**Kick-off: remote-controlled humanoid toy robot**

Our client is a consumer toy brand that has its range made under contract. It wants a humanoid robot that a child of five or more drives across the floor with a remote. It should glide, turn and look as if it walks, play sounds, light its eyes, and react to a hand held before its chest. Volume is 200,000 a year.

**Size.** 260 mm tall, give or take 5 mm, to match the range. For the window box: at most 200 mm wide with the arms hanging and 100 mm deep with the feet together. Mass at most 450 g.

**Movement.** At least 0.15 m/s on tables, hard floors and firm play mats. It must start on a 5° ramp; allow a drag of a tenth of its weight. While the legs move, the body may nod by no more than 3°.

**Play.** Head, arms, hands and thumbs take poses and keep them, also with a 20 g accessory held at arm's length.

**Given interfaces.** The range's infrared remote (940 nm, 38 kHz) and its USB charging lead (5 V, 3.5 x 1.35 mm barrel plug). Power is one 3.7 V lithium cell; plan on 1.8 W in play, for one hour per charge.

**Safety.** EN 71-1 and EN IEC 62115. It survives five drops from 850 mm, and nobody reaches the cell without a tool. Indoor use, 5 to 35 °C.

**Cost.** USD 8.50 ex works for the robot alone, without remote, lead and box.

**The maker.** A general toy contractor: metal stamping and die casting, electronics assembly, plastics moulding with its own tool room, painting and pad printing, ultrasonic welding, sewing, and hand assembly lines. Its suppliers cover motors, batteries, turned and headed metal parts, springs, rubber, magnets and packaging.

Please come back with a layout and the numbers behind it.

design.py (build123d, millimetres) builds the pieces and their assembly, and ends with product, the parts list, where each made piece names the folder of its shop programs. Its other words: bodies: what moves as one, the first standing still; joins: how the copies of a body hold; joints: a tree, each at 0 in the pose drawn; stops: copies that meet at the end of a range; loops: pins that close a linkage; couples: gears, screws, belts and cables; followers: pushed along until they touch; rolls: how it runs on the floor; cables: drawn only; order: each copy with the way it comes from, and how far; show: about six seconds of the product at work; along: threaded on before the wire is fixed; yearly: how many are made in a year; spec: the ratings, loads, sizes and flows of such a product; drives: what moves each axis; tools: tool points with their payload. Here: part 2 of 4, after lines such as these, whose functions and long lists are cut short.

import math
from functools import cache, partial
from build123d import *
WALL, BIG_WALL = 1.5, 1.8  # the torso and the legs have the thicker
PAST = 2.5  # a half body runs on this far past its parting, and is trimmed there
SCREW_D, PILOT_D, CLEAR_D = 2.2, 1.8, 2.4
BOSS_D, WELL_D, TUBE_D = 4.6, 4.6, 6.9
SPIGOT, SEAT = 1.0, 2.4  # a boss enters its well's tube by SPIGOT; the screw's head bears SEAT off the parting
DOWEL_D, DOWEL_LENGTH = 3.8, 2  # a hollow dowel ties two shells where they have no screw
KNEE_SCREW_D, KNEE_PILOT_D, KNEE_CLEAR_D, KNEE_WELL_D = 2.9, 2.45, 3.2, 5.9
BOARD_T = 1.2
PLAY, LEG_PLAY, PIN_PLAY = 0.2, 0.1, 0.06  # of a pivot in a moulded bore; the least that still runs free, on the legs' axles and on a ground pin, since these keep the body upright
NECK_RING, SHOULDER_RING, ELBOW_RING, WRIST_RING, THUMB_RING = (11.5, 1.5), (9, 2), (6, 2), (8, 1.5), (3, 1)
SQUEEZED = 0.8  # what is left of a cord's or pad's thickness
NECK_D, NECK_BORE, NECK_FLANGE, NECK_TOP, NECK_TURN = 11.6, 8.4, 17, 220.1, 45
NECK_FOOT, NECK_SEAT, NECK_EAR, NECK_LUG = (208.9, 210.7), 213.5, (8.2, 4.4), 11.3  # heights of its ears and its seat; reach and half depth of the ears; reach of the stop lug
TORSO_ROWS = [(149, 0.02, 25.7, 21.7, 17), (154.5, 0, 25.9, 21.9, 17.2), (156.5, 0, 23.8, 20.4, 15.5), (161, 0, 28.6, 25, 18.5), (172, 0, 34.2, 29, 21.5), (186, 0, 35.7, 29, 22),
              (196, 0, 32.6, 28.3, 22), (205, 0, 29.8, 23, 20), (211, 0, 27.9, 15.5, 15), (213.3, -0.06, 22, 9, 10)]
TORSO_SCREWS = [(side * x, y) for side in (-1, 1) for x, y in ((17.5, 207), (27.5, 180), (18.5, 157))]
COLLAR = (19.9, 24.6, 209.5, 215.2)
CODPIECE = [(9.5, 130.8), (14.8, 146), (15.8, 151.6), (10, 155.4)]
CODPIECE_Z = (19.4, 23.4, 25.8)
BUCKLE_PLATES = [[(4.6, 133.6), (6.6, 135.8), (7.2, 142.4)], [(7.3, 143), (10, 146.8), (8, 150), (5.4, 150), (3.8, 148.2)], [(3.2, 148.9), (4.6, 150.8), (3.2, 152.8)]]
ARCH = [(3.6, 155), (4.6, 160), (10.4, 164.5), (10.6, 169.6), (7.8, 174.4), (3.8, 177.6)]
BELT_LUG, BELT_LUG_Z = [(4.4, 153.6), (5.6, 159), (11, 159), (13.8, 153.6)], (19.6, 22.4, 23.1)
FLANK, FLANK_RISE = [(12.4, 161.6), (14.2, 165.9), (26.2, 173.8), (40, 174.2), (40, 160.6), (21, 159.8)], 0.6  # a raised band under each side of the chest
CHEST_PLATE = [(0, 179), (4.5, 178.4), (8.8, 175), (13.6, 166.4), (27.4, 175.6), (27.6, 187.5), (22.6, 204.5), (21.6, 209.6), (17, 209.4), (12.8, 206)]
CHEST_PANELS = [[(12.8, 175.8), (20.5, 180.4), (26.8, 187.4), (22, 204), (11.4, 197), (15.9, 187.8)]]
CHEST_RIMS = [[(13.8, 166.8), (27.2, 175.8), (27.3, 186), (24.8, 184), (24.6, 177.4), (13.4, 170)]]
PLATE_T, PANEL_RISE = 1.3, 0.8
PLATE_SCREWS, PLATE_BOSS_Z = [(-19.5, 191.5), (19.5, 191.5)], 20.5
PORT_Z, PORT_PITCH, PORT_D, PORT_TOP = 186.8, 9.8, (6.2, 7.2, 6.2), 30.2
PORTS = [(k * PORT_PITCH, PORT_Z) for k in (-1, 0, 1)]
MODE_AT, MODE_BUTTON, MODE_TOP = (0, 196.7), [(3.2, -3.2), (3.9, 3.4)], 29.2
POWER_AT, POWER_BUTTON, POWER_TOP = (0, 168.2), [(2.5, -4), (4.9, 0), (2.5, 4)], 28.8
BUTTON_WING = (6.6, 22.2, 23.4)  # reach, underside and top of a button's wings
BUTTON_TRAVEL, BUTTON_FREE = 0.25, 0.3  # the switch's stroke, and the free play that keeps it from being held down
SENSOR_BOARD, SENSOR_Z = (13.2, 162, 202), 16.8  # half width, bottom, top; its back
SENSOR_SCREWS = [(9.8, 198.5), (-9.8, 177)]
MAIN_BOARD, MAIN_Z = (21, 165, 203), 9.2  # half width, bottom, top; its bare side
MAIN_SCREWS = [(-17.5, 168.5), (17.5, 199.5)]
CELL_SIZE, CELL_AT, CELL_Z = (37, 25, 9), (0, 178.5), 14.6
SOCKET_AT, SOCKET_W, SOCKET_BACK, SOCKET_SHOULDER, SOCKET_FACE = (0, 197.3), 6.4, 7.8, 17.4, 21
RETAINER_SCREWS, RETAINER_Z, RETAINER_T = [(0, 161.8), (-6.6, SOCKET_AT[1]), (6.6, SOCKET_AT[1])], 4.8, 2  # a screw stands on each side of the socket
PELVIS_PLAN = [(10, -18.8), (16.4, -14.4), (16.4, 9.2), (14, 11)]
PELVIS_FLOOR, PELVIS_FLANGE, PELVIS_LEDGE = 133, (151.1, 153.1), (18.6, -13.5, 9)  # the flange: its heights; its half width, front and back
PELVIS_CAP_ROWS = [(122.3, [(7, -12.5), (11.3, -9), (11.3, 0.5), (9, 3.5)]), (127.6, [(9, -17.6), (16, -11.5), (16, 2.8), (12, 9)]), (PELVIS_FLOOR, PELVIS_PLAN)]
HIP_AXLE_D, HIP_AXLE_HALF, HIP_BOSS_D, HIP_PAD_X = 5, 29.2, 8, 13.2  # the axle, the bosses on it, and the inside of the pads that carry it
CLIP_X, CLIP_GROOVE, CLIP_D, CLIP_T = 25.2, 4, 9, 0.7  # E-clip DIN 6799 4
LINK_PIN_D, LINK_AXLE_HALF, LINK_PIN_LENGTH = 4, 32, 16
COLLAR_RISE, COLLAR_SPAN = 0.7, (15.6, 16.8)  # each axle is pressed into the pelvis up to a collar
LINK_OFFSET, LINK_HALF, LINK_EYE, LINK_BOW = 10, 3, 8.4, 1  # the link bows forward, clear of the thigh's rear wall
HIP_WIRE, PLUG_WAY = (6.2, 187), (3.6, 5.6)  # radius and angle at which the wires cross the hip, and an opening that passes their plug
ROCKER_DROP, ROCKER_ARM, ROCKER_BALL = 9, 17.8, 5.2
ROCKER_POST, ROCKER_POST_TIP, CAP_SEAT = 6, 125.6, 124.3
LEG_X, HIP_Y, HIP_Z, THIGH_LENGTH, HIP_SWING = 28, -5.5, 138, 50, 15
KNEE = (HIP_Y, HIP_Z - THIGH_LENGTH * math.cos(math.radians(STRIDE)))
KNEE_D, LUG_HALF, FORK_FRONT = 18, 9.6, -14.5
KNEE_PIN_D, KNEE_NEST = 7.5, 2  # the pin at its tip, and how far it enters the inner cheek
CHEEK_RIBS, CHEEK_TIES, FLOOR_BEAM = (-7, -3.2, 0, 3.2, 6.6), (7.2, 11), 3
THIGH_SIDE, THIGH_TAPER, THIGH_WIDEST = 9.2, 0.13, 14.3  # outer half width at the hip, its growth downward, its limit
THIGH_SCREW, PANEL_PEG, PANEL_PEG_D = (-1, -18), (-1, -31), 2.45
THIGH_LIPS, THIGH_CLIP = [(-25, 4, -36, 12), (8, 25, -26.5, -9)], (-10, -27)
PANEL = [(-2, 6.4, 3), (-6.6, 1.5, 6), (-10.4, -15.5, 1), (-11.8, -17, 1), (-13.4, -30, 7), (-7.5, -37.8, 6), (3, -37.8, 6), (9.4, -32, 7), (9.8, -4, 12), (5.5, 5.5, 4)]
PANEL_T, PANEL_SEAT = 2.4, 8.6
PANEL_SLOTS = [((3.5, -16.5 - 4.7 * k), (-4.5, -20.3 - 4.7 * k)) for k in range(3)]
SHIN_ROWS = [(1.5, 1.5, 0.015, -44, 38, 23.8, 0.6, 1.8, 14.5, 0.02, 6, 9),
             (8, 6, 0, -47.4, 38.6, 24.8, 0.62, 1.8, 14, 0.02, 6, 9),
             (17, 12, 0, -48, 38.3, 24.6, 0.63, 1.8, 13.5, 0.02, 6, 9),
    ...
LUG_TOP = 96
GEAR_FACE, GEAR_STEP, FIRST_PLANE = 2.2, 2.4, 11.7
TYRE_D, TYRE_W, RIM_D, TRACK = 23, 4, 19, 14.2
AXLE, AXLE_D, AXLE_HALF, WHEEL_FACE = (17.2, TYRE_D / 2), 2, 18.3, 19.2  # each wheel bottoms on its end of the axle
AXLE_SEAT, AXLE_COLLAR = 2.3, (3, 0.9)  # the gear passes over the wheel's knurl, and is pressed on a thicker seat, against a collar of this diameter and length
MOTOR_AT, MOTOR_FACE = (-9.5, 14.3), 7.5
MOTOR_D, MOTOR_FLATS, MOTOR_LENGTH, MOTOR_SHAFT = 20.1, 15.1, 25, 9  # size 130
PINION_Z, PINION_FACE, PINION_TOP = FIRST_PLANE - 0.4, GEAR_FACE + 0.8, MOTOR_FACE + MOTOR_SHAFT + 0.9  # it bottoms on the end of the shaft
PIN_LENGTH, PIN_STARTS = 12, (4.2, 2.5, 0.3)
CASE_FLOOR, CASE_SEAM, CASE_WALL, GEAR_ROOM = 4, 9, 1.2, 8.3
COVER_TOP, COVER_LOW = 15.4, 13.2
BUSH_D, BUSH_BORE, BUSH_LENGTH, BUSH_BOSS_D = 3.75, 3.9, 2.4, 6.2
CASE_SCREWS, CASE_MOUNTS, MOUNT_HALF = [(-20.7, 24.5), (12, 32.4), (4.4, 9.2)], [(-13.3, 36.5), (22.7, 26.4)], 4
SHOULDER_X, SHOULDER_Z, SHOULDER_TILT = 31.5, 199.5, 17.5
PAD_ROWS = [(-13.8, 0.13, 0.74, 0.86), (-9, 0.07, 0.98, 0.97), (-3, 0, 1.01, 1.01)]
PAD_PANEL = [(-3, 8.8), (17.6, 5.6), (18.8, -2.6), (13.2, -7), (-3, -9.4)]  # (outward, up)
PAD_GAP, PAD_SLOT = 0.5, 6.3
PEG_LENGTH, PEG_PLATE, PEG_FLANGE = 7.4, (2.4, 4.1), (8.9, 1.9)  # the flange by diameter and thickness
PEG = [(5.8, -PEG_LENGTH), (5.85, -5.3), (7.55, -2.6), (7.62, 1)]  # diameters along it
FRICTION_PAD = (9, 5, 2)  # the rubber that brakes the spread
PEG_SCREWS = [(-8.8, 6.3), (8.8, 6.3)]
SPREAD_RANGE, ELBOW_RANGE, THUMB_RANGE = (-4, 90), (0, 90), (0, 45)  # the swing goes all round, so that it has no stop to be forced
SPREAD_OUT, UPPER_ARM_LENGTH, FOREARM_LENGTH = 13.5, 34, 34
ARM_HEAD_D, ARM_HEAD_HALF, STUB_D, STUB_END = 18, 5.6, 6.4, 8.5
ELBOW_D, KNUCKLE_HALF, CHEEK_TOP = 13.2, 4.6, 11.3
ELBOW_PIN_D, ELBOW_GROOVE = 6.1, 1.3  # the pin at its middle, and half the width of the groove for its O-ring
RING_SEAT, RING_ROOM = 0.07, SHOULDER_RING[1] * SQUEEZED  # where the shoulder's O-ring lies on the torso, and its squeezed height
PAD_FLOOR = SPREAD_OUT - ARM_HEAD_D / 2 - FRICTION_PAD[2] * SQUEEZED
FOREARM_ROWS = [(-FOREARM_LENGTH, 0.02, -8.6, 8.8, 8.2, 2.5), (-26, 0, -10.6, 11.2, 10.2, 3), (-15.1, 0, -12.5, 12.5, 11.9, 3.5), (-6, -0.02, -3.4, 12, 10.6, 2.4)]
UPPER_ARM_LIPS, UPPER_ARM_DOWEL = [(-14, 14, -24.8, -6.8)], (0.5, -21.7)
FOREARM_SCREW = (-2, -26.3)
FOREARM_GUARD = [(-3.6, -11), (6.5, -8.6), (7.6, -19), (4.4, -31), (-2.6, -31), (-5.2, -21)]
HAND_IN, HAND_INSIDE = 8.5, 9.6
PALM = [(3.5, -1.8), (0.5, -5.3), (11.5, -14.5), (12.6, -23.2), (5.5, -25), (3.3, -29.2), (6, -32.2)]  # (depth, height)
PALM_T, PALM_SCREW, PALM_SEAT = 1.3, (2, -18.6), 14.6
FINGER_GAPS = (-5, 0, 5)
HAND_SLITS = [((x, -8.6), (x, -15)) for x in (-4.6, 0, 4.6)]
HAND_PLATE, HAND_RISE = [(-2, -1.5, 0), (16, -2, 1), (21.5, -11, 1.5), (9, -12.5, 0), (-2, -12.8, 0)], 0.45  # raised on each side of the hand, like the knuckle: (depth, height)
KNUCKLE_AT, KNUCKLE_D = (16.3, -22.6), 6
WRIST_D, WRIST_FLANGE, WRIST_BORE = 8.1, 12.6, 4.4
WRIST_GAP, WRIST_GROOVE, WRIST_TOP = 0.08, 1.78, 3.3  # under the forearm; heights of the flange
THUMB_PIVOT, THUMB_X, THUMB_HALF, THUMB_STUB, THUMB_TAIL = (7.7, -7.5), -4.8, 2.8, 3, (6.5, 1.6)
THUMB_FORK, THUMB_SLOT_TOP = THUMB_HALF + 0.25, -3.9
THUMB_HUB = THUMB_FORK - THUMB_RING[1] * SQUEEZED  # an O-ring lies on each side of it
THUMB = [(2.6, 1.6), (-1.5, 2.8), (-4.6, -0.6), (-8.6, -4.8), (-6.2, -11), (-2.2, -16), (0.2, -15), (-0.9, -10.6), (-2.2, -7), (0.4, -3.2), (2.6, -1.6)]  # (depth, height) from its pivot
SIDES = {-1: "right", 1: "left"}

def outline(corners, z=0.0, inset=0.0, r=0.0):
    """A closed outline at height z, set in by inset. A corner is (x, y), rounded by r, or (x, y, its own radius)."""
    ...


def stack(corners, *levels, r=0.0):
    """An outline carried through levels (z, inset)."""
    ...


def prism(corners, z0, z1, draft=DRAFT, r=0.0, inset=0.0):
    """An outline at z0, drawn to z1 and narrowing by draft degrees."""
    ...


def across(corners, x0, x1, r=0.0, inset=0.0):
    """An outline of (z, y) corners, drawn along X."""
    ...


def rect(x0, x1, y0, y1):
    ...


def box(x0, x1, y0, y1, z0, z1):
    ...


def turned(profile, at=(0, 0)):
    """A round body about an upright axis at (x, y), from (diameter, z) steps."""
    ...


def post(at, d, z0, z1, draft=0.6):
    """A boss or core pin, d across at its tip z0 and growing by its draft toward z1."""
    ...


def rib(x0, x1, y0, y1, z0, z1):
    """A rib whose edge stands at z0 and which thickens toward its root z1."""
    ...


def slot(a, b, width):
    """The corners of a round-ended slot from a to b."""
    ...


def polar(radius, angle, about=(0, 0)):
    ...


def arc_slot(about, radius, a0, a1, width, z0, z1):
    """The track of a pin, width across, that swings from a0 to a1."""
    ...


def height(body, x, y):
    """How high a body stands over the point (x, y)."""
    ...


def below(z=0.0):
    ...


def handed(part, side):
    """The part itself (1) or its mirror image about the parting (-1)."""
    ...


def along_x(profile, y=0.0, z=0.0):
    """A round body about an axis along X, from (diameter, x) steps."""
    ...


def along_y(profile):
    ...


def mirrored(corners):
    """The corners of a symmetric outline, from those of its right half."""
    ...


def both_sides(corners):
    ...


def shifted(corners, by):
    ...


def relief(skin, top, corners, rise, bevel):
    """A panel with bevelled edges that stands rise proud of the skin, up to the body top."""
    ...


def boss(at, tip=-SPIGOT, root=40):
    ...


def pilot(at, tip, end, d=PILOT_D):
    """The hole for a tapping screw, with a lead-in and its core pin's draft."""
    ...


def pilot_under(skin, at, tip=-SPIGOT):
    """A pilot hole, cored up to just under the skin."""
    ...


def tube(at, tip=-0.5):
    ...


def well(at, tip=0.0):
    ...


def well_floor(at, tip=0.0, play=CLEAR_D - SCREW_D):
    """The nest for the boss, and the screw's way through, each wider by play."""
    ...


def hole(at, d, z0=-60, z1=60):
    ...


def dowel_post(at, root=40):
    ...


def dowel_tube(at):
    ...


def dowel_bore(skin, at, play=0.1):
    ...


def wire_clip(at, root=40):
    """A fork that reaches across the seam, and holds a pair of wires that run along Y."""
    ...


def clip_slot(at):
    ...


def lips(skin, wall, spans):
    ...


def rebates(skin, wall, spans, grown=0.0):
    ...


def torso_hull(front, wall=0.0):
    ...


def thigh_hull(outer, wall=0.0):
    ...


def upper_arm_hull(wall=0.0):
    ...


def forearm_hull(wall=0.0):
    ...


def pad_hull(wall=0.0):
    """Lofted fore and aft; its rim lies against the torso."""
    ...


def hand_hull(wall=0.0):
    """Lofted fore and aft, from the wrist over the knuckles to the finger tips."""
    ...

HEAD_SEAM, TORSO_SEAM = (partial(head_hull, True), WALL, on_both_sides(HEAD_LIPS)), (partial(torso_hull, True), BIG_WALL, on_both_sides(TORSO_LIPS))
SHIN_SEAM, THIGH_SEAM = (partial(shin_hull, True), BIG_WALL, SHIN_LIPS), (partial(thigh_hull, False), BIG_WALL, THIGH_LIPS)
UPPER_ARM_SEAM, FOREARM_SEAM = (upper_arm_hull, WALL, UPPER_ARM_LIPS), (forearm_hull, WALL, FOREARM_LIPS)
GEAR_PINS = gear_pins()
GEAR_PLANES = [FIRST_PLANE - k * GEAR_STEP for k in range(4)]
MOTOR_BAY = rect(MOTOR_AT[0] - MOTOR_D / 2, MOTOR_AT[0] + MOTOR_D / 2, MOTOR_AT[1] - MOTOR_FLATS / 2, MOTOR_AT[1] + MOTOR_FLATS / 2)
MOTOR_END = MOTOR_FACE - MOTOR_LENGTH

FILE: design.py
def gear_room(grown, narrow, wide):
    """The room round the gears and the motor's face, drafted from the level wide to the level narrow."""
    return [*(post(at, 2 * (GEAR_ROOM + grown), narrow, wide, 0.9) for at in (*GEAR_PINS, AXLE)), prism(MOTOR_BAY, narrow, wide, -0.6, 3.5, -0.3 - grown)]


def motor_seat():
    """Four ribs guide the motor by its flats, and keep its pinion at the right depth of mesh."""
    (x, y), flat = MOTOR_AT, MOTOR_FLATS / 2 + 0.05
    ribs = [across([(MOTOR_END - 1, y + way * flat), (CASE_FLOOR - 1.6, y + way * flat), (CASE_FLOOR - 0.2, y + way * (flat + 0.4)), (MOTOR_END - 1, y + way * (flat + 0.4))],
                   x + side * 4 - 0.4, x + side * 4 + 0.4) for side in SIDES for way in (-1, 1)]
    return prism(MOTOR_BAY, CASE_FLOOR + 1, MOTOR_END, 0.52, 3.5, -0.24).cut(*ribs)


def make_gear_case():
    floor = CASE_FLOOR - CASE_WALL
    with BuildPart() as case:
        add([*gear_room(CASE_WALL, CASE_SEAM, floor), prism(MOTOR_BAY, floor, MOTOR_END - CASE_WALL, 0.55, 3.5, -0.24 - CASE_WALL), post(AXLE, BUSH_BOSS_D, -COVER_LOW, floor)])
        add([*(boss(at, CASE_SEAM, floor) for at in CASE_SCREWS), *(turned([(5.4, -MOUNT_HALF), (5.55, floor), (5.5, MOUNT_HALF)], at) for at in CASE_MOUNTS),
             *(prism(slot(at, near, 4), floor, CASE_FLOOR - 0.1) for at, near in zip(CASE_MOUNTS, GEAR_PINS[::2])),
             *(prism(slot(at, near, 3.2), floor, CASE_SEAM) for at, near in zip((*CASE_SCREWS, CASE_SCREWS[2]), (*GEAR_PINS[::2], AXLE, (0, CASE_SCREWS[2][1]))))])
        add(gear_room(0, CASE_FLOOR, CASE_SEAM + 0.5), mode=Mode.SUBTRACT)
        add([post(at, 3.9, plane - GEAR_STEP - 0.17, floor + 0.2, 1) for at, plane in zip(GEAR_PINS, GEAR_PLANES)])  # the gears run on these
        add([post(at, 4.4, start - 1.1, floor) for at, start in zip(GEAR_PINS[1:], PIN_STARTS[1:])])
        add([motor_seat(),
             *(turned([(AXLE_D + 0.02, start), (AXLE_D + 0.02, start + 2.6), (AXLE_D + 0.4, 12)], at) for at, start in zip(GEAR_PINS, PIN_STARTS))], mode=Mode.SUBTRACT)
        add([prism(slot(polar(5, 0, MOTOR_AT), polar(5, 180, MOTOR_AT), 6.5), MOTOR_END + 1, MOTOR_END - 3), *(turned([(3.28, -5), (3.1, floor), (3.16, 5)], at) for at in CASE_MOUNTS),
             turned([(BUSH_BORE, -TRACK), (BUSH_BORE, BUSH_LENGTH + 0.2 - COVER_LOW), (AXLE_COLLAR[0] + 0.2, BUSH_LENGTH + 0.2 - COVER_LOW), (AXLE_COLLAR[0] + 0.55, CASE_FLOOR + 1)], AXLE),
             *(post(at, PILOT_D - 0.18, 0, CASE_SEAM + 1) for at in CASE_SCREWS)], mode=Mode.SUBTRACT)
    return case.part


def gear_cover_body(grown):
    """grown: 0 inside, CASE_WALL outside. It steps down behind the wheel, and up over the pinion, which has room to float."""
    with BuildPart() as body:
        add(gear_room(grown, COVER_TOP - CASE_WALL + grown, CASE_SEAM - 0.5 * (grown < CASE_WALL)))
        add(post(AXLE, TYRE_D + 1 + 2 * (CASE_WALL - grown), COVER_LOW - CASE_WALL + grown, 20, 2), mode=Mode.SUBTRACT)
        add(post(MOTOR_AT, 8 + 2 * grown, PINION_TOP + 0.6 + grown, FIRST_PLANE, 2))
    return body.part


def make_gear_cover():
    with BuildPart() as cover:
        add([gear_cover_body(CASE_WALL), *(prism(slot(at, near, 5.6), CASE_SEAM, CASE_SEAM + 1.4) for at, near in zip(CASE_SCREWS, (GEAR_PINS[0], GEAR_PINS[2], AXLE)))])
        add(post(GEAR_PINS[0], 4.6, PIN_STARTS[0] + PIN_LENGTH + 1.2, COVER_TOP - 0.5))
        add(gear_cover_body(0), mode=Mode.SUBTRACT)
        add(post(AXLE, BUSH_BOSS_D, COVER_LOW - BUSH_LENGTH + 0.2, COVER_LOW - 0.3))
        add([post(GEAR_PINS[1], 3.9, GEAR_PLANES[1] + GEAR_FACE + 0.15, COVER_TOP - 0.3, 0.5), post(GEAR_PINS[2], 3.9, GEAR_PLANES[2] + GEAR_FACE + 0.15, COVER_LOW - 0.3, 0.5),
             *(post((MOTOR_AT[0] + x, MOTOR_AT[1] - 2), 2.4, MOTOR_FACE + 0.02, COVER_TOP - 0.3) for x in (-7, 7))])  # these hold the motor down
        add([*(hole(at, AXLE_D + 0.05, 0, start + PIN_LENGTH + 0.2) for at, start in zip(GEAR_PINS, PIN_STARTS)), hole(AXLE, BUSH_BORE),
             *(hole(at, CLEAR_D) for at in CASE_SCREWS)], mode=Mode.SUBTRACT)
    return cover.part


# ---------------------------------------------------------------- Thigh: X aft, Y up from the hip, Z away from the leg's seam

THIGH_KNEE = (0, -THIGH_LENGTH)
CHEEK_FACE = LUG_HALF + 0.25
KNEE_SEAT = CHEEK_FACE + KNEE_NEST + SEAT - SPIGOT
PANEL_PLANE = Pos(0, 0, THIGH_SIDE) * Rot(-math.degrees(math.atan(THIGH_TAPER)), 0, 0)


@cache
def thigh_body(outer, wall=0.0):
    top = (16.6 if outer else 18.6) - wall
    with BuildPart() as body:
        add([thigh_hull(outer, wall), turned([(KNEE_D + 0.2 - 2 * wall, 8 - wall), (KNEE_D - 0.2 - 2 * wall, top - 1.2 + wall / 2), (KNEE_D - 2.6 - wall, top)], THIGH_KNEE)])
    return body.part


def rear_landing(x, above=0.0):
    """A point of the thigh's rear rim, which lies flat on the shin's lug at the end of the swing."""
    swing = math.radians(HIP_SWING)
    return x, (LUG_TOP - KNEE[1] + 0.04 + above) / math.cos(swing) + x * math.tan(swing) - THIGH_LENGTH


def thigh_notches():
    """The fork for the shin's lug, and the openings behind the knee and the hip in which the link shows.
    The knee stops wall on wall: the thigh's front rim lands on the shin's top, and its rear wall on the lug."""
    y = -THIGH_LENGTH
    return [prism([(FORK_FRONT, y - 14), (22, y - 14), (22, y + 8.6), (FORK_FRONT, y + 8.6)], -4, CHEEK_FACE, r=0.6),
            prism([(10.4, y - 3), (9.4, y + 2.5), (*rear_landing(8.1), 2.5), rear_landing(22), (22, y - 3)], -4, 22, r=0.6),
            prism(rect(9, 22, y + 6, y + 22), -4, LINK_HALF + 0.6, r=1.5), prism(rect(6.5, 22, -7.8, 7.6), -4, LINK_HALF + 0.6, r=1.5)]


def knee_foot():
    """A flat under the thigh's front rim, square to the shin's top at the end of the swing."""
    swing, drop = math.radians(HIP_SWING), KNEE[1] - SHIN_ROWS[-1][0]
    landing = lambda x: (x, -THIGH_LENGTH - drop / math.cos(swing) - x * math.tan(swing))
    return prism([landing(-15.8), landing(-14.3), (-14.3, 0.9 - THIGH_LENGTH), (-15.8, 0.9 - THIGH_LENGTH)], 0, 5, 0.5)


def fork_gusset():
    """It fills the corner between the thigh's front rim and its floor."""
    front, size = FORK_FRONT - 0.4, 1.6
    return Rot(90, 0, 0) * prism([(front, CHEEK_FACE + 0.2 - size), (front + size, CHEEK_FACE + 0.2), (front, CHEEK_FACE + 0.2)], THIGH_LENGTH - FLOOR_BEAM, THIGH_LENGTH, 0)


def thigh_wells(outer):
    return [well(THIGH_SCREW), post((0, 0), TUBE_D + 0.2, PANEL_SEAT - 1.3, 20)] if outer else [post(THIGH_KNEE, KNEE_WELL_D, KNEE_SEAT, 45)]


@cache
def thigh_half(outer):
    """Both halves bear on the hip's axle. The outer carries the knee's pin, which the inner takes in a nest."""
    skin, y = thigh_hull(outer), -THIGH_LENGTH
    clip, axle_end, pin_tip, stop = CLIP_X - LEG_X, HIP_AXLE_HALF - LEG_X + 0.3, CHEEK_FACE + KNEE_NEST, CHEEK_RIBS[-1] - 1.5 * outer
    ball_slot = lambda top, width: slot((0, top), (0, -0.7 - ROCKER_DROP), width)
    with BuildPart() as room:
        add(thigh_body(outer, BIG_WALL))
        add([*(rib(x - 0.6, x + 0.6, y - 10 if x == 0 else y, y + 27 if abs(x) > 1 else y + 14.5, CHEEK_FACE + 0.15, 20) for x in CHEEK_RIBS), rib(-10, 10, y - 0.55, y + 0.55, CHEEK_FACE + 0.1, 20)], mode=Mode.SUBTRACT)  # ribs carry the cheek into the side wall
        add([prism([(stop, y + 0.2), (14, y + 0.2), rear_landing(14, 2.4), rear_landing(stop, 2.4)], CHEEK_FACE + 0.05, 20, -0.6),
             *(rib(0, stop + 0.5, y + up - 0.6, y + up + 0.6, CHEEK_FACE + 0.1, 20) for up in CHEEK_TIES if outer), rib(-19, CHEEK_RIBS[0], y + 0.3, y + FLOOR_BEAM + 0.1, CHEEK_FACE + 0.05, 20),
             prism([(-19, y - 1), (FORK_FRONT - 0.15, y - 1), (FORK_FRONT - 0.15, y + 3), (-17, y + 10), (-19, y + 10)], -1, 20, -0.6)], mode=Mode.SUBTRACT)  # these back the knee's two stops
        if outer:
            add([tube(THIGH_SCREW), post((0, 0), TUBE_D + 2.4, PANEL_SEAT - 2.6, 20), post((0, 0), HIP_BOSS_D, -1, PANEL_SEAT - 2), rib(-0.55, 0.55, THIGH_SCREW[1], 12, 1.6, 20)], mode=Mode.SUBTRACT)
        else:
            add([boss(THIGH_SCREW), wire_clip(THIGH_CLIP), post(THIGH_KNEE, KNEE_PIN_D + 2.9, 5, 20), post((0, 0), HIP_BOSS_D, 0.1 - clip, 20), prism(ball_slot(-4, ROCKER_BALL + 2.4), 8.2, 20, -0.6),
                 rib(-0.55, 0.55, 3, 12, 3.6, 20), rib(-20, 16, THIGH_SCREW[1] - 0.55, THIGH_SCREW[1] + 0.55, LINK_HALF + 1, 20),
                 rib(THIGH_SCREW[0] - 0.55, THIGH_SCREW[0] + 0.55, y + 25, -12.9, 8.4, 20)], mode=Mode.SUBTRACT)
    with BuildPart() as half:
        add(thigh_body(outer))
        add(room.part, mode=Mode.SUBTRACT)
        add([below(), *thigh_notches()], mode=Mode.SUBTRACT)
        add([knee_foot(), fork_gusset()])
        if outer:
            add([turned([(KNEE_PIN_D - 0.6, -pin_tip), (KNEE_PIN_D, 0.4 - pin_tip), (KNEE_PIN_D + 0.48, 15.6)], THIGH_KNEE),
                 turned([(8.4, 16.3), (7.4, 17.2), (4.5, 17.8)], THIGH_KNEE), post((0, 0), HIP_BOSS_D - 0.03, clip + CLIP_T + 0.2, 0)])  # knee pin, the button on the cheek, the axle's socket
            cuts = [well_floor(THIGH_SCREW), pilot(THIGH_KNEE, -pin_tip, 13, KNEE_PILOT_D), post((0, 0), HIP_AXLE_D + LEG_PLAY, axle_end, -4), post((0, 0), PILOT_D - 0.15, 0, PANEL_SEAT),
                    hole(PANEL_PEG, PANEL_PEG_D + PLAY, 5, 20), *rebates(*THIGH_SEAM)]
        else:
            add([boss(THIGH_SCREW, root=0), wire_clip(THIGH_CLIP, 0), *lips(*THIGH_SEAM)])
            cuts = [clip_slot(THIGH_CLIP), turned([(KNEE_PIN_D + 0.18, CHEEK_FACE - 1), (KNEE_PIN_D + 0.08, pin_tip), (KNEE_CLEAR_D, pin_tip), (KNEE_CLEAR_D, pin_tip + 2)], THIGH_KNEE), pilot_under(skin, THIGH_SCREW),
                    post((0, 0), HIP_AXLE_D + LEG_PLAY, -clip, 14, 0.5), arc_slot((0, 0), LINK_OFFSET, -HIP_SWING - 1, HIP_SWING + 1, LINK_PIN_D + 0.5, 7, 14),
                    arc_slot((0, 0), HIP_WIRE[0], HIP_WIRE[1] - HIP_SWING - 3, HIP_WIRE[1] + HIP_SWING + 3, PLUG_WAY[0], 1, 14),
                    prism(ball_slot(0.2 - ROCKER_DROP, ROCKER_BALL + PLAY / 2), 7, 14, 0), turned([(9, 18.1), (10.4, 18.7)], THIGH_KNEE)]
        add([*thigh_wells(outer), *cuts], mode=Mode.SUBTRACT)
    return half.part


def make_left_outer_thigh():
    return thigh_half(True)


def make_left_inner_thigh():
    return handed(thigh_half(False), -1)


def make_right_outer_thigh():
    return handed(thigh_half(True), -1)


def make_right_inner_thigh():
    return thigh_half(False)


@cache
def thigh_panel():
    with BuildPart() as panel:
        add(PANEL_PLANE * stack(PANEL, (0.02, 0), (1.2, 0.25), (PANEL_T, 1.3)))
        add([post((0, 0), TUBE_D, PANEL_SEAT - 1.3, THIGH_SIDE + 1), post(PANEL_PEG, PANEL_PEG_D, 10.6, 14.8, 0.5)])
        add([post((0, 0), WELL_D, PANEL_SEAT, 20), hole((0, 0), CLEAR_D), *(PANEL_PLANE * prism(slot(a, b, 2.4), PANEL_T + 0.3, PANEL_T - 1.1, 15) for a, b in PANEL_SLOTS)], mode=Mode.SUBTRACT)
    return panel.part


def make_left_thigh_panel():
    return thigh_panel()


def make_right_thigh_panel():
    return handed(thigh_panel(), -1)


def make_leg_link():
    """With the thigh it makes the parallelogram that keeps the sole flat."""
    ends, knee = ((0, 0), THIGH_KNEE), -THIGH_LENGTH
    bar = lambda half, spine: [*((x + half, y) for x, y in spine), *((x - half, y) for x, y in spine[::-1])]
    bow = [(-LINK_BOW, -7), (-LINK_BOW, knee + 14)]
    with BuildPart() as link:
        add([prism(bar(2.25, [ends[0], *bow, (0, knee + 6), ends[1]]), -LINK_HALF, LINK_HALF), *(post(at, LINK_EYE - 0.2, LINK_HALF, -LINK_HALF, 1) for at in ends)])
        add([prism(bar(1.05, [*bow, (0, knee + 6)]), -LINK_HALF - 0.5, LINK_HALF - 1.6, r=0.6), *(post(at, LINK_PIN_D + play, LINK_HALF + 0.1, -LINK_HALF - 0.5, 0.5) for at, play in zip(ends, (LEG_PLAY, PIN_PLAY)))], mode=Mode.SUBTRACT)
    return link.part


# ---------------------------------------------------------------- Pelvis, in the robot's own frame

def pelvis_side_cores():
    """The bores of both axles, each with a lead-in and a seat for its collar, and the wires' way beside them."""
    (y, z), (wide, high), seat = polar(*HIP_WIRE, (HIP_Y, HIP_Z)), PLUG_WAY, COLLAR_SPAN[0]
    bore = lambda d: [(d - 0.04, -20), (d - 0.04, seat - 0.3), (d + 0.56, seat), (d + 2 * COLLAR_RISE + 0.1, seat), (d + 2 * COLLAR_RISE + 0.2, 20)]
    return [along_x(bore(HIP_AXLE_D), HIP_Y, HIP_Z), along_x(bore(LINK_PIN_D), HIP_Y + LINK_OFFSET, HIP_Z),
            across(rect(z - high / 2, z + high / 2, y - wide / 2, y + wide / 2), -20, 20, 0.8)]


def pelvis_room(wall):
    """A pad on each side wall carries the axles."""
    pads = [rib(side * (HIP_PAD_X + WALL - wall), side * 20, HIP_Y - 3.6 + WALL - wall, 12, HIP_Z + 4.6 - WALL + wall, PELVIS_FLOOR - 1) for side in SIDES]
    return prism(mirrored(PELVIS_PLAN), PELVIS_FLANGE[1] + 0.5, PELVIS_FLOOR + wall, 0.55, 2, wall - 0.19).cut(*pads)


def make_pelvis_block():
    """Its flange slides into a groove in each half of the torso."""
    plan, wide = mirrored(PELVIS_PLAN), PELVIS_PLAN[1][0]
    (low, top), (ledge, front, back) = PELVIS_FLANGE, PELVIS_LEDGE
    with BuildPart() as block:
        add([prism(plan, top, PELVIS_FLOOR, 0.55, 2, -0.19), prism(rect(-ledge, ledge, front, back), top, low, r=1)])
        add(along_x([(HIP_BOSS_D - 0.4, 0.5 - wide), (HIP_BOSS_D - 0.8, -COLLAR_SPAN[1])], HIP_Y, HIP_Z))  # the right thigh turns against this, and the left against the axle's collar
        add([rib(-4, 4, y, y + 1.1, PELVIS_FLOOR - 1.3, PELVIS_FLOOR + 0.5) for y in (-16.6, 7.6)])  # these clock the cap
        add(post((0, HIP_Y), ROCKER_POST, ROCKER_POST_TIP, PELVIS_FLOOR + 0.5))  # the rocker turns on it
        add(pelvis_room(WALL), mode=Mode.SUBTRACT)
        add([pilot((0, HIP_Y), ROCKER_POST_TIP, PELVIS_FLOOR + 0.2), *pelvis_side_cores()], mode=Mode.SUBTRACT)
    return block.part


def axle_steps(d, half):
    """A chamfered axle with its collar."""
    (seat, top), collar = COLLAR_SPAN, d + 2 * COLLAR_RISE
    return [(d - 0.8, -half), (d, 0.4 - half), (d, seat), (collar, seat), (collar, top), (d, top), (d, half - 0.4), (d - 0.8, half)]


def make_hip_axle():
    """Knurled under one wall of the pelvis. An E-clip in each groove keeps a thigh on."""
    with BuildPart() as axle:
        add(turned(axle_steps(HIP_AXLE_D, HIP_AXLE_HALF)))
        add([hole((0, 0), CLIP_D, side * CLIP_X, side * (CLIP_X + CLIP_T + 0.05)) - hole((0, 0), CLIP_GROOVE) for side in SIDES], mode=Mode.SUBTRACT)
    return axle.part


def make_link_axle():
    """Knurled under one wall of the pelvis."""
    with BuildPart() as axle:
        add(turned(axle_steps(LINK_PIN_D, LINK_AXLE_HALF)))
    return axle.part

def pelvis_cap_body(wall=0.0):
    levels = [(z + wall * (k == 0) + 0.5 * bool(wall) * (k == 2), plan) for k, (z, plan) in enumerate(PELVIS_CAP_ROWS)]
    return Solid.make_loft([outline(mirrored(plan), z, wall * (1.05 if k else 0.5), 2.2) for k, (z, plan) in enumerate(levels)], ruled=True)


def pelvis_cap_notches():
    return [prism(rect(side * 9, side * 22, HIP_Y - 5.3, HIP_Y + 5.3), PELVIS_FLOOR + 1, HIP_Z - ROCKER_DROP - ROCKER_BALL / 2 - 0.2, r=0.8) for side in SIDES]


def make_pelvis_cap():
    """One screw from below holds it, and its nest steadies the end of the rocker's post."""
    bottom, at = PELVIS_CAP_ROWS[0][0], (0, HIP_Y)
    with BuildPart() as cap:
        add(pelvis_cap_body())
        add(pelvis_cap_body(WALL), mode=Mode.SUBTRACT)
        add(post(at, ROCKER_POST + 2.6, ROCKER_POST_TIP + SPIGOT, bottom + 1))
        add([*pelvis_cap_notches(), post(at, WELL_D, CAP_SEAT, bottom - 1), hole(at, CLEAR_D, bottom, PELVIS_FLOOR), post(at, ROCKER_POST + 0.15, ROCKER_POST_TIP, PELVIS_FLOOR)], mode=Mode.SUBTRACT)
    return cap.part


def make_hip_rocker():
    """Its two balls ride in the thighs, and send one back as the other swings forward."""
    level, hub, half = HIP_Z - ROCKER_DROP, ROCKER_POST + 4.4, 1.8
    with BuildPart() as rocker:
        add(turned([(hub - 0.1, ROCKER_POST_TIP + SPIGOT + 0.15 - level), (hub, 0), (hub - 0.1, PELVIS_FLOOR - 0.15 - level)]))
        add(stack([(-ROCKER_ARM, -1.4), (0, -5.6, 6), (ROCKER_ARM, -1.4), (ROCKER_ARM, 1.4), (0, 5.6, 6), (-ROCKER_ARM, 1.4)], (-half, 0.05), (0, 0), (half, 0.05)))
        with Locations((-ROCKER_ARM, 0), (ROCKER_ARM, 0)):
            Sphere(ROCKER_BALL / 2, rotation=(0, 0, 90))
        add(post((0, 0), ROCKER_POST + PLAY + 0.07, 4.2, -4, 0.5), mode=Mode.SUBTRACT)
    return rocker.part


# ---------------------------------------------------------------- Shoulder: X aft, Y up along the torso's side, Z outward

def pad_slot():
    """The upper arm swings out through it, until its neck meets the end."""
    end = height(upper_arm_hull(), 0, -8.5) + 0.05
    return prism([(-PAD_SLOT, -22, 0.5), (PAD_SLOT, -22, 0.5), (PAD_SLOT, end, 2.6), (-PAD_SLOT, end, 2.6)], -4, 30, 0.55, inset=-0.26)


def make_shoulder_pad():
    """A wall across it on each side of the slot carries a stub of the upper arm."""
    (place, lean), seat = PAD_ROWS[0][:2], (STUB_D + PLAY) / 2
    panel = Pos(-place, 0, 0) * Rot(0, -90 - math.degrees(math.atan(lean)), 0) * stack(PAD_PANEL, (0.5, -0.3), (-0.7, 0.7), r=1.2)
    with BuildPart() as room:
        add(pad_hull(WALL))
        add([*(rib(side * (PAD_SLOT + 0.6), side * (PAD_SLOT + 1.7), -20, 20, PEG_PLATE[1] + 0.1, 26) for side in SIDES), *(boss(at, PEG_PLATE[1]) for at in PEG_SCREWS)], mode=Mode.SUBTRACT)
    with BuildPart() as pad:
        add([pad_hull(), panel, panel.mirror(Plane.YZ)])
        add(room.part, mode=Mode.SUBTRACT)
        seats = across([(0, -seat - 0.15, 0), (SPREAD_OUT + STUB_D / 2, -seat, seat - 0.1), (SPREAD_OUT + STUB_D / 2, seat, seat - 0.1), (0, seat + 0.15, 0)], -STUB_END - 0.4, STUB_END + 0.4)
        add([below(PAD_GAP), pad_slot(), seats, *(pilot_under(pad_hull(), at, PEG_PLATE[1]) for at in PEG_SCREWS)], mode=Mode.SUBTRACT)
    return pad.part


def make_shoulder_peg():
    """It turns in the torso's seam, held by its own flange against an O-ring. Its two prongs keep the upper arm's stubs in the shoulder pad, and a rubber in its plate presses on the arm's drum."""
    low, top = PEG_PLATE
    (bore, cord), (long, wide, _) = SHOULDER_RING, FRICTION_PAD
    end, collar, rest = -PEG_LENGTH - PEG_FLANGE[1], RING_SEAT + RING_ROOM, -11  # the hanging arm's neck lies on a post here
    neck = height(upper_arm_hull(), 0, rest - 1.2) + (rest - 1.2) * math.sin(math.radians(SPREAD_RANGE[0]))
    with BuildPart() as peg:
        add(prism(mirrored([(3.2, -12.6), (11.2, -4), (11.4, 8.2), (8, 10)]), top, low, r=1.5))
        add(turned([(PEG_FLANGE[0] - 0.8, end), (PEG_FLANGE[0], end + 0.5), (PEG_FLANGE[0], -PEG_LENGTH), *PEG]))
        add([turned([(bore, 0.45), (bore + 0.04, collar), (bore + 2 * cord, collar), (bore + 2 * cord + 0.1, low + 0.5)]), rib(-2.2, 2.2, rest - 1, -bore / 2 - 1, collar, low + 0.5)])
        add([rib(side * (PAD_SLOT + 0.3), side * (STUB_END + 0.2), -2.4, 2.4, SPREAD_OUT - STUB_D / 2 - PLAY, top - 0.5) for side in SIDES])
        add(post((0, rest), 2.4, SPREAD_OUT - neck - 0.02, top - 0.5))
        add([post((0, 0), 2.2, collar, end - 1), prism(rect(-long / 2, long / 2, -wide / 2, wide / 2), PAD_FLOOR, top + 1, -2, inset=-0.15), *(hole(at, CLEAR_D) for at in PEG_SCREWS)], mode=Mode.SUBTRACT)
    return peg.part


# ---------------------------------------------------------------- Upper arm, from its pivot, and forearm, from the elbow

ARM_ELBOW = (0, -UPPER_ARM_LENGTH)


@cache
def upper_arm_body(wall=0.0):
    r, heel = ELBOW_D / 2, FOREARM_ROWS[-1][0] + 0.03
    d, half = ARM_HEAD_D - 2 * wall, ARM_HEAD_HALF - wall
    knuckle = shifted([(-r, 12, 2), (-r, -r, r - 0.05), (1.6, -r, 2), (3, heel, 2), (9.4, heel, 2), (7.8, 12, 2)], ARM_ELBOW)
    with BuildPart() as body:
        add([upper_arm_hull(wall), prism(knuckle, -PAST - wall, KNUCKLE_HALF - 0.15 - wall, inset=wall - 0.04),
             along_x([(2, -half - 0.1), (d - 2.4, 0.15 - half), (d, 1.3 - half), (d, half - 1.3), (d - 2.4, half - 0.15), (2, half + 0.1)])])
    return body.part


def upper_arm_wells(outer):
    """The elbow's bore, with the groove that squeezes an O-ring onto the forearm's pin."""
    groove, bore = ELBOW_PIN_D + 2 * ELBOW_RING[1] * SQUEEZED, ELBOW_PIN_D + PLAY
    return [turned([(groove + 0.04, -1), (groove - 0.02, ELBOW_GROOVE), (bore, ELBOW_GROOVE), (bore + 0.14, 8)], ARM_ELBOW), *([] if outer else [well((0, 0))])]


@cache
def upper_arm_half(outer):
    skin = upper_arm_hull()
    stub = [(STUB_D + 1.2, ARM_HEAD_HALF - 0.2), (STUB_D, ARM_HEAD_HALF + 0.7), (STUB_D, STUB_END - 0.3), (STUB_D - 0.6, STUB_END)]
    with BuildPart() as room:
        add(upper_arm_body(WALL))
        add([post(ARM_ELBOW, ELBOW_D - 1.6, -1, 8), *([boss((0, 0)), dowel_post(UPPER_ARM_DOWEL)] if outer else [post((0, 0), 9, -0.5, 12), dowel_tube(UPPER_ARM_DOWEL)])], mode=Mode.SUBTRACT)
    with BuildPart() as half:
        add([upper_arm_body(), along_x([*((d, -x) for d, x in stub[::-1]), *stub])])
        add(room.part, mode=Mode.SUBTRACT)
        add(below(), mode=Mode.SUBTRACT)
        if outer:
            add([boss((0, 0), root=0), dowel_post(UPPER_ARM_DOWEL, 0), *lips(*UPPER_ARM_SEAM)])
            cuts = [pilot((0, 0), -SPIGOT, 7.6), pilot_under(skin, UPPER_ARM_DOWEL, -DOWEL_LENGTH)]
        else:
            cuts = [well_floor((0, 0)), dowel_bore(skin, UPPER_ARM_DOWEL), *rebates(*UPPER_ARM_SEAM)]
        add([*upper_arm_wells(outer), *cuts], mode=Mode.SUBTRACT)
    return half.part


def make_left_outer_upper_arm():
    return upper_arm_half(True)


def make_left_inner_upper_arm():
    return handed(upper_arm_half(False), -1)


def make_right_outer_upper_arm():
    return handed(upper_arm_half(True), -1)


def make_right_inner_upper_arm():
    return upper_arm_half(False)


@cache
def forearm_body(outer, wall=0.0):
    r, top = ELBOW_D / 2, CHEEK_TOP - wall
    cheek = [(-r, r, r - 0.1), (r, r, r - 0.1), (r, -14, 3), (-r, -14, 3)]
    with BuildPart() as body:
        add([forearm_hull(wall), stack(cheek, (-PAST - wall, wall - 0.1), (top - 0.9, wall + 0.1), (top, wall + 0.9))])
        if outer:
            add(Pos(0, 0, 15.2 - wall) * Rot(6, 0, 0) * stack(FOREARM_GUARD, (-6.4, wall - 0.8), (-1.4, wall), (0, wall + 1.2), r=3))
    return body.part


def forearm_notches():
    """The fork for the upper arm's knuckle, and the bore that closes on the wrist's O-ring."""
    bore = WRIST_D + 2 * WRIST_RING[1] * SQUEEZED
    return [prism([(-9, 10, 1), (-9, -7.1, 1), (3, -7.1, 1), (4.4, -6.5, 1), (7.2, -6.5, 0.3), (7.2, 10, 1)], -4, KNUCKLE_HALF),
            along_y([(bore, -FOREARM_LENGTH - 4), (bore, 2.6 - FOREARM_LENGTH)])]


def forearm_wells(outer):
    return [] if outer else [well((0, 0), KNUCKLE_HALF), well(FOREARM_SCREW)]


@cache
def forearm_half(outer):
    with BuildPart() as room:
        add(forearm_body(outer, WALL))
        add([boss(FOREARM_SCREW)] if outer else [tube(FOREARM_SCREW), tube((0, 0), 2)], mode=Mode.SUBTRACT)
    with BuildPart() as half:
        add(forearm_body(outer))
        add(room.part, mode=Mode.SUBTRACT)
        add([below(), *forearm_notches()], mode=Mode.SUBTRACT)
        if outer:
            tip, step = -KNUCKLE_HALF - SPIGOT, 0.1 - KNUCKLE_HALF
            pin = [(BOSS_D, tip), (BOSS_D + 0.03, step), (ELBOW_PIN_D - 0.9, step), (ELBOW_PIN_D - 0.07, step + 0.9), (ELBOW_PIN_D + 0.19, CHEEK_TOP - 1)]
            add([turned(pin), boss(FOREARM_SCREW, root=0), turned([(7, CHEEK_TOP - 0.3), (6, CHEEK_TOP + 0.6), (3.5, CHEEK_TOP + 1)]), *lips(*FOREARM_SEAM)])
            cuts = [pilot((0, 0), tip, CHEEK_TOP - 0.6), pilot_under(forearm_hull(), FOREARM_SCREW)]
        else:
            cuts = [*forearm_wells(outer), well_floor((0, 0), KNUCKLE_HALF), well_floor(FOREARM_SCREW), turned([(7.4, CHEEK_TOP - 0.5), (8.6, CHEEK_TOP + 0.1)]), *rebates(*FOREARM_SEAM)]
        add(cuts, mode=Mode.SUBTRACT)
    return half.part


def make_left_outer_forearm():
    return forearm_half(True)


def make_left_inner_forearm():
    return handed(forearm_half(False), -1)


def make_right_outer_forearm():
    return handed(forearm_half(True), -1)


def make_right_inner_forearm():
    return forearm_half(False)


# ---------------------------------------------------------------- Hand: X aft, Y up from the wrist, Z from the palm's side to the back

def grip(inset=0.0, half=60.0):
    """All that lies on the open side of the curled hand, and inset beyond it."""
    (top, _), (tip, _) = PALM[0], PALM[-1]
    return across([(-20, 40, 0), (top, 40, 0), *((z, y, 1.6) for z, y in PALM), (tip, -70, 0), (-20, -70, 0)], -half, half, inset=-inset)


def palm_plan(grown=0.0):
    return prism(rect(-HAND_INSIDE - 0.2, HAND_INSIDE + 0.2, -29.75, 6), -4, 20, 1.6, 1.2, -grown)


def palm_room():
    """The palm lies let into the hand, with its wrist wall and the cheeks beside the thumb."""
    z, y = THUMB_PIVOT
    frame = across([(-4, 5), (HAND_IN, 5), (HAND_IN, -1.95), (z, -2), (z, y - 4.5), (-4, y - 4.5)], -20, 20)
    return ((grip(PALM_T + 0.05) + frame) & palm_plan(0.15)).solid()


def wrist_peg():
    """One half is on the hand and the other on the palm, so that the forearm holds the two together."""
    return Pos(0, 0, HAND_IN) * along_y([(WRIST_FLANGE - 0.2, -1.3), (WRIST_FLANGE - 0.2, -0.06), (WRIST_D, 0), (WRIST_D, WRIST_GROOVE - 0.04), (WRIST_FLANGE, WRIST_GROOVE),
                                         (WRIST_FLANGE, WRIST_TOP - 0.3), (WRIST_FLANGE - 0.6, WRIST_TOP - 0.1), (WRIST_BORE, WRIST_TOP)])


def wrist_bore(grown=0.0):
    return Pos(0, 0, HAND_IN) * along_y([(0.5, -0.2 - grown), (WRIST_BORE + 2 * grown, -0.1 - grown), (WRIST_BORE + 2 * grown, WRIST_TOP + 1)])


def thumb_seat():
    """The bore for the thumb's stubs: half of it in the hand, and half in the palm."""
    z, y = THUMB_PIVOT
    return along_x([(THUMB_STUB + PLAY, -HAND_INSIDE), (THUMB_STUB + PLAY, THUMB_X + THUMB_FORK + 2)], y, z)


@cache
def hand():
    z, y = THUMB_PIVOT
    (depth, level), r, thick = KNUCKLE_AT, KNUCKLE_D / 2, THUMB_TAIL[1]
    left, right = THUMB_X - THUMB_FORK, THUMB_X + THUMB_FORK
    knuckle = [(3, level - r - 0.3, 0), (depth + r, level - r, r - 0.1), (depth + r, level + r, r - 0.1), (3, level + r + 0.3, 0)]
    with BuildPart() as room:
        add(hand_hull(WALL))
        add([rib(-13, left, y - 3, 1, 1, 30), rib(right, right + 1.1, y - 3, 1, 1, 30), boss(PALM_SCREW, PALM_SEAT + 1.3),
             rib(-13, right + 0.5, y + thick + 0.03, y + thick + 1.1, z + 4.2, 30), rib(THUMB_X - 0.55, THUMB_X + 0.55, y + thick + 0.6, 1, z + 4.4, 30)], mode=Mode.SUBTRACT)  # the thumb's bearings, and its braced stop
    with BuildPart() as grooves:
        add([prism(rect(x - 0.5, x + 0.5, -40, -20), 30, -2, 0.5) for x in FINGER_GAPS])
        add(hand_hull(0.4), mode=Mode.SUBTRACT)
    with BuildPart() as back:
        add([hand_hull(), *(across(plate, -20, 20) & hand_hull(-HAND_RISE) for plate in (HAND_PLATE, knuckle))])
        add(room.part, mode=Mode.SUBTRACT)
        add(wrist_peg())
        add([grip(), palm_room()], mode=Mode.SUBTRACT)
        add([grooves.part, thumb_seat(), wrist_bore(), pilot(PALM_SCREW, PALM_SEAT + 1.3, 23.4), *(prism(slot(a, b, 1.1), 30, 19, 0) for a, b in HAND_SLITS)], mode=Mode.SUBTRACT)
    return back.part


def make_left_hand():
    return hand()


def make_right_hand():
    return handed(hand(), -1)


@cache
def palm():
    """Held by its screw and by the wrist. Two cheeks between the wrist wall and the plate carry the thumb, and the end of its slot stops it when open."""
    (z, y), (reach, thick) = THUMB_PIVOT, THUMB_TAIL
    stop = y - reach * math.sin(math.radians(THUMB_RANGE[1])) - thick * math.cos(math.radians(THUMB_RANGE[1]))
    with BuildPart() as plate:
        add([grip(PALM_T), rib(-13, 13, -1.8, 2, HAND_IN, 2), rib(-13, THUMB_X + THUMB_FORK + 1.6, y - 4.3, -1, z - 0.03, -1)])
        add(grip(half=70), mode=Mode.SUBTRACT)
        add(palm_plan() & prism(rect(-20, 20, -40, -0.15), -4, 20, 0.5), mode=Mode.INTERSECT)
        add([post(PALM_SCREW, TUBE_D, PALM_SEAT + 1.3, 12.6), wrist_peg() & below(HAND_IN)])
        add([post(PALM_SCREW, WELL_D, PALM_SEAT, 0), hole(PALM_SCREW, CLEAR_D), prism(rect(THUMB_X - THUMB_FORK, THUMB_X + THUMB_FORK, stop, THUMB_SLOT_TOP), 20, -4, 0.5, 0.4, -0.1),
             thumb_seat(), wrist_bore(), *(grip(0.35) & box(x - 0.4, x + 0.4, -34, -24, -2, 9) for x in FINGER_GAPS)], mode=Mode.SUBTRACT)
    return plate.part


def make_left_palm():
    return palm()


def make_right_palm():
    return handed(palm(), -1)


def make_thumb():
    """X toward the back of the hand, Y up, Z along its pivot."""
    reach, thick = THUMB_TAIL
    with BuildPart() as thumb:
        add(stack(THUMB, (-THUMB_HALF, 0.6), (0.6 - THUMB_HALF, 0.05), (0, 0), (THUMB_HALF - 0.6, 0.05), (THUMB_HALF, 0.6), r=0.9))
        add([prism([(-2.7, -2.7, 2.6), (6, -2.7), (6, 6), (-2.7, 6)], way * THUMB_HUB, way * (THUMB_HALF + 1), -5) for way in (-1, 1)], mode=Mode.SUBTRACT)
        add([stack(rect(0, reach, -thick, thick), (0.05 - THUMB_HUB, 0.03), (0, 0), (THUMB_HUB - 0.05, 0.03)), hole((0, 0), THUMB_STUB, -THUMB_HALF - 1.6, THUMB_HALF + 1.6)])
        add([prism([(-2.8, -2.6), (-4.4, -2.2), (-6.8, -5), (-5.4, -8.8), (-3.8, -7)], way * (THUMB_HALF + 0.2), way * 1.2, 5, 0.5) for way in (-1, 1)], mode=Mode.SUBTRACT)
    return thumb.part


# ---------------------------------------------------------------- Torso: X across, Y up from the floor, Z away from the seam

def on_shoulder(side):
    """The frame of a shoulder in a torso half: X outward along its axis."""
    return Pos(side * SHOULDER_X, SHOULDER_Z) * Rot(0, 0, 90 - side * (90 - SHOULDER_TILT))


@cache
def torso_body(front, wall=0.0):
    rim, edge, face = CODPIECE_Z
    with BuildPart() as body:
        add(torso_hull(front, wall))
        if front:
            add(stack(mirrored(CODPIECE), (-PAST, wall - 0.3) if wall else (rim, -0.05), (edge - wall / 2, wall + 0.2), (face - wall, wall + 2.3 - wall / 2), r=2.6))
    return body.part


def torso_notches(front):
    """The seats of the pelvis block and of the neck's square stem, and the bores of the shoulder pegs with a lead-in for their flanges."""
    bore = along_x([(d + PLAY, x) for d, x in ((PEG[0][0], -PEG_LENGTH - 0.5), *PEG[1:-1], (PEG[-1][0], 3))])
    lead_in = Rot(90, 0, 0) * prism([(-PEG_LENGTH - 1, -0.5), (0.75 - PEG_LENGTH, -0.5), (-0.15 - PEG_LENGTH, 1.7), (-PEG_LENGTH - 1, 1.7)], -7, 7, 0)
    return [pelvis_seat(front), prism(rect(-NECK_D / 2, NECK_D / 2, NECK_FOOT[1] - 1, NECK_TOP), -4, NECK_D / 2 + 0.1, 0.55, inset=-0.18),
            *(on_shoulder(side) * cut for side in SIDES for cut in (bore, lead_in))]


def pelvis_seat(front):
    wide = PELVIS_PLAN[1][0] + 0.25
    (narrow, deep), (_, turn) = [(x + 0.2, abs(y) + 0.25) for x, y in (PELVIS_PLAN[:2] if front else PELVIS_PLAN[:1:-1])]
    return Rot(90, 0, 0) * prism(mirrored([(wide + 0.2, -4), (wide, turn), (narrow, deep)]), -PELVIS_FLANGE[0] - 0.3, -140, 0)


def torso_fittings(front):
    """What stands out of a torso half: the seats of the neck and the shoulders, the collar's wings and the flanks."""
    neck = along_y([(NECK_FLANGE + 1, NECK_SEAT - 1.6), (NECK_FLANGE + 1, NECK_SEAT - 0.14), (NECK_BORE, NECK_SEAT)])
    x0, x1, y0, y1 = COLLAR
    wings = [stack(rect(side * x0, side * x1, y0, y1), (-PAST, 0), (6 if front else 10, 0.4), (11 if front else 14.5, 2), r=2.2) for side in SIDES]
    seats = [on_shoulder(side) * along_x([(13.4, -1.2), (13.4, RING_SEAT - 0.05), (7, RING_SEAT + 0.08)]) for side in SIDES]
    flanks = [prism(flank, 30, -1, -1, 0.6) & torso_hull(front, -FLANK_RISE) for flank in both_sides(FLANK)]
    return [neck, *wings, *seats, *flanks]


def torso_ribs():
    """A box behind each side wall carries the shoulder peg, a groove on each side the pelvis, and a pad under the top the neck's ears."""
    ledge, end = PELVIS_LEDGE[0], 0.06 - PEG_LENGTH
    boxes = [on_shoulder(side) * wall for side in SIDES for wall in (rib(end, end + 1.7, -5.7, 5.7, -1, 30), *(rib(end + 0.5, 2, way * 4.5, way * 5.6, -1, 30) for way in (-1, 1)))]
    grooves = [wall for side in SIDES for wall in (rib(side * (ledge + 0.3), side * (ledge + 1.4), PELVIS_FLANGE[0] - 1.5, TORSO_SCREWS[2][1], -1, 30),
                                                   rib(side * (ledge - 1.5), side * (ledge + 1), PELVIS_FLANGE[1] + 0.2, PELVIS_FLANGE[1] + 2.4, -1, 30))]
    return [*boxes, *grooves, rib(-NECK_EAR[0] - 0.5, NECK_EAR[0] + 0.5, NECK_FOOT[1] + 0.15, NECK_SEAT, -1, 30)]


def button_outline(corners, at):
    return shifted(mirrored(corners), at)


def plate_sockets():
    return [post(at, BOSS_D + 0.2, PLATE_BOSS_Z, 35) for at in PLATE_SCREWS]


def make_torso_front():
    skin, arch, board = torso_hull(True), torso_hull(True, -PLATE_T), SENSOR_Z + BOARD_T
    mounts = [(at, board) for at in SENSOR_SCREWS] + [(at, MAIN_Z) for at in MAIN_SCREWS]
    with BuildPart() as room:
        add(torso_body(True, BIG_WALL))
        add([*torso_ribs(), *map(boss, TORSO_SCREWS), *(boss(at, z) for at, z in mounts), *(post(at, TUBE_D + 0.2, PLATE_BOSS_Z - 1.4, 35) for at in PLATE_SCREWS),
             *(post((-x, y), 2.6, MAIN_Z, 35) for x, y in MAIN_SCREWS), *(post((-x, y), 2.4, board, 35) for x, y in SENSOR_SCREWS),
             *(post((x + side * (BUTTON_WING[0] - 0.3), y), 2.2, BUTTON_WING[2] + BUTTON_FREE, 35) for x, y in (MODE_AT, POWER_AT) for side in SIDES)], mode=Mode.SUBTRACT)
    with BuildPart() as shell:
        add([torso_body(True), *torso_fittings(True)])
        add([relief(skin, arch, mirrored(ARCH), PLATE_T, 1), *(prism(mirrored(plate), CODPIECE_Z[2] - 0.3, CODPIECE_Z[2] + 0.7, 30, 0.8, -0.15) for plate in BUCKLE_PLATES)])
        add([relief(arch, torso_hull(True, -PLATE_T - 0.5), button_outline([(x * 1.3, y * 1.3) for x, y in POWER_BUTTON], POWER_AT), 0.5, 0.5),
             *(stack(lug, *zip(BELT_LUG_Z, (0, 0.1, 0.8)), r=1) for lug in both_sides(BELT_LUG))])
        add(room.part, mode=Mode.SUBTRACT)
        add([below(), *torso_notches(True), *(prism(lug, TORSO_ROWS[2][3] - 5, BELT_LUG_Z[2] - BIG_WALL, r=2, inset=WALL) for lug in both_sides(BELT_LUG))], mode=Mode.SUBTRACT)
        add([*(boss(at, root=0) for at in TORSO_SCREWS), *lips(*TORSO_SEAM)])
        add([*(pilot_under(skin, at) for at in TORSO_SCREWS), *(pilot_under(skin, at, z) for at, z in mounts), *plate_sockets(), *(hole(at, CLEAR_D, 17, 22) for at in PLATE_SCREWS),
             *(hole(at, d + 0.3, 24, 35) for at, d in zip(PORTS, PORT_D)),
             *(prism(button_outline(*button), 21, 35, 0, 0.8, -0.2) for button in ((MODE_BUTTON, MODE_AT), (POWER_BUTTON, POWER_AT)))], mode=Mode.SUBTRACT)
    return shell.part


def make_torso_back():
    skin, (long, wide, _), (x, y) = torso_hull(False), CELL_SIZE, CELL_AT
    bay = [rib(x + side * (long / 2 + 0.6), x + side * (long / 2 + 1.7), y - 2.5, y + 2.5, RETAINER_Z + 1.5, 30) for side in SIDES]
    bay += [rib(x + side * 7, x + side * 14, y + way * (wide / 2 + 0.6), y + way * (wide / 2 + 1.7), RETAINER_Z + 1.5, 30) for side in SIDES for way in (-1, 1)]
    bay += [rib(x + side * 10, x + side * 11.1, y - wide / 2 - 1, y + wide / 2 + 1, CELL_Z, 30) for side in SIDES]
    socket = shifted(rect(-SOCKET_W / 2, SOCKET_W / 2, -SOCKET_W / 2, SOCKET_W / 2), SOCKET_AT)
    with BuildPart() as room:
        add(torso_body(False, BIG_WALL))
        add([*torso_ribs(), *map(tube, TORSO_SCREWS), *(boss(at, RETAINER_Z) for at in RETAINER_SCREWS), *bay, prism(socket, 13, 30, -0.6, 0.5, -1.5)], mode=Mode.SUBTRACT)
    with BuildPart() as shell:
        add([torso_body(False), *torso_fittings(False)])
        add(room.part, mode=Mode.SUBTRACT)
        add([below(), *torso_notches(False)], mode=Mode.SUBTRACT)
        add([*map(well, TORSO_SCREWS), *map(well_floor, TORSO_SCREWS), *(pilot_under(skin, at, RETAINER_Z) for at in RETAINER_SCREWS),
             prism(socket, 12, SOCKET_SHOULDER, 0.6, 0, -0.15), hole(SOCKET_AT, 5.6, 15, 30), *rebates(*TORSO_SEAM)], mode=Mode.SUBTRACT)
    return shell.part


def make_chest_plate():
    skin, plate, raised = torso_hull(True), torso_hull(True, -PLATE_T), torso_hull(True, -PLATE_T - PANEL_RISE)
    frame = [(c[0] * 1.42, c[1] * 1.42) for c in MODE_BUTTON]
    with BuildPart() as chest:
        add(relief(skin, plate, mirrored(CHEST_PLATE), PLATE_T, 0.5))
        add([relief(plate, raised, panel, PANEL_RISE, 0.7) for half in CHEST_PANELS + CHEST_RIMS for panel in both_sides(half)])
        add([relief(plate, raised, button_outline(frame, MODE_AT), PANEL_RISE, 0.6), turned([(10.6, 29), (8.8, 31.1)], PORTS[1])])
        add(torso_hull(True, -0.03), mode=Mode.SUBTRACT)
        add([boss(at, PLATE_BOSS_Z, height(plate, *at) - 0.3) for at in PLATE_SCREWS])
        add([*(hole(at, PILOT_D - 0.05, PLATE_BOSS_Z - 1, PLATE_BOSS_Z + 6) for at in PLATE_SCREWS), *(hole(at, d + 0.2) for at, d in zip(PORTS, PORT_D)),
             prism(button_outline(MODE_BUTTON, MODE_AT), 21, 35, 0, 0.8, -0.2)], mode=Mode.SUBTRACT)
    return chest.part
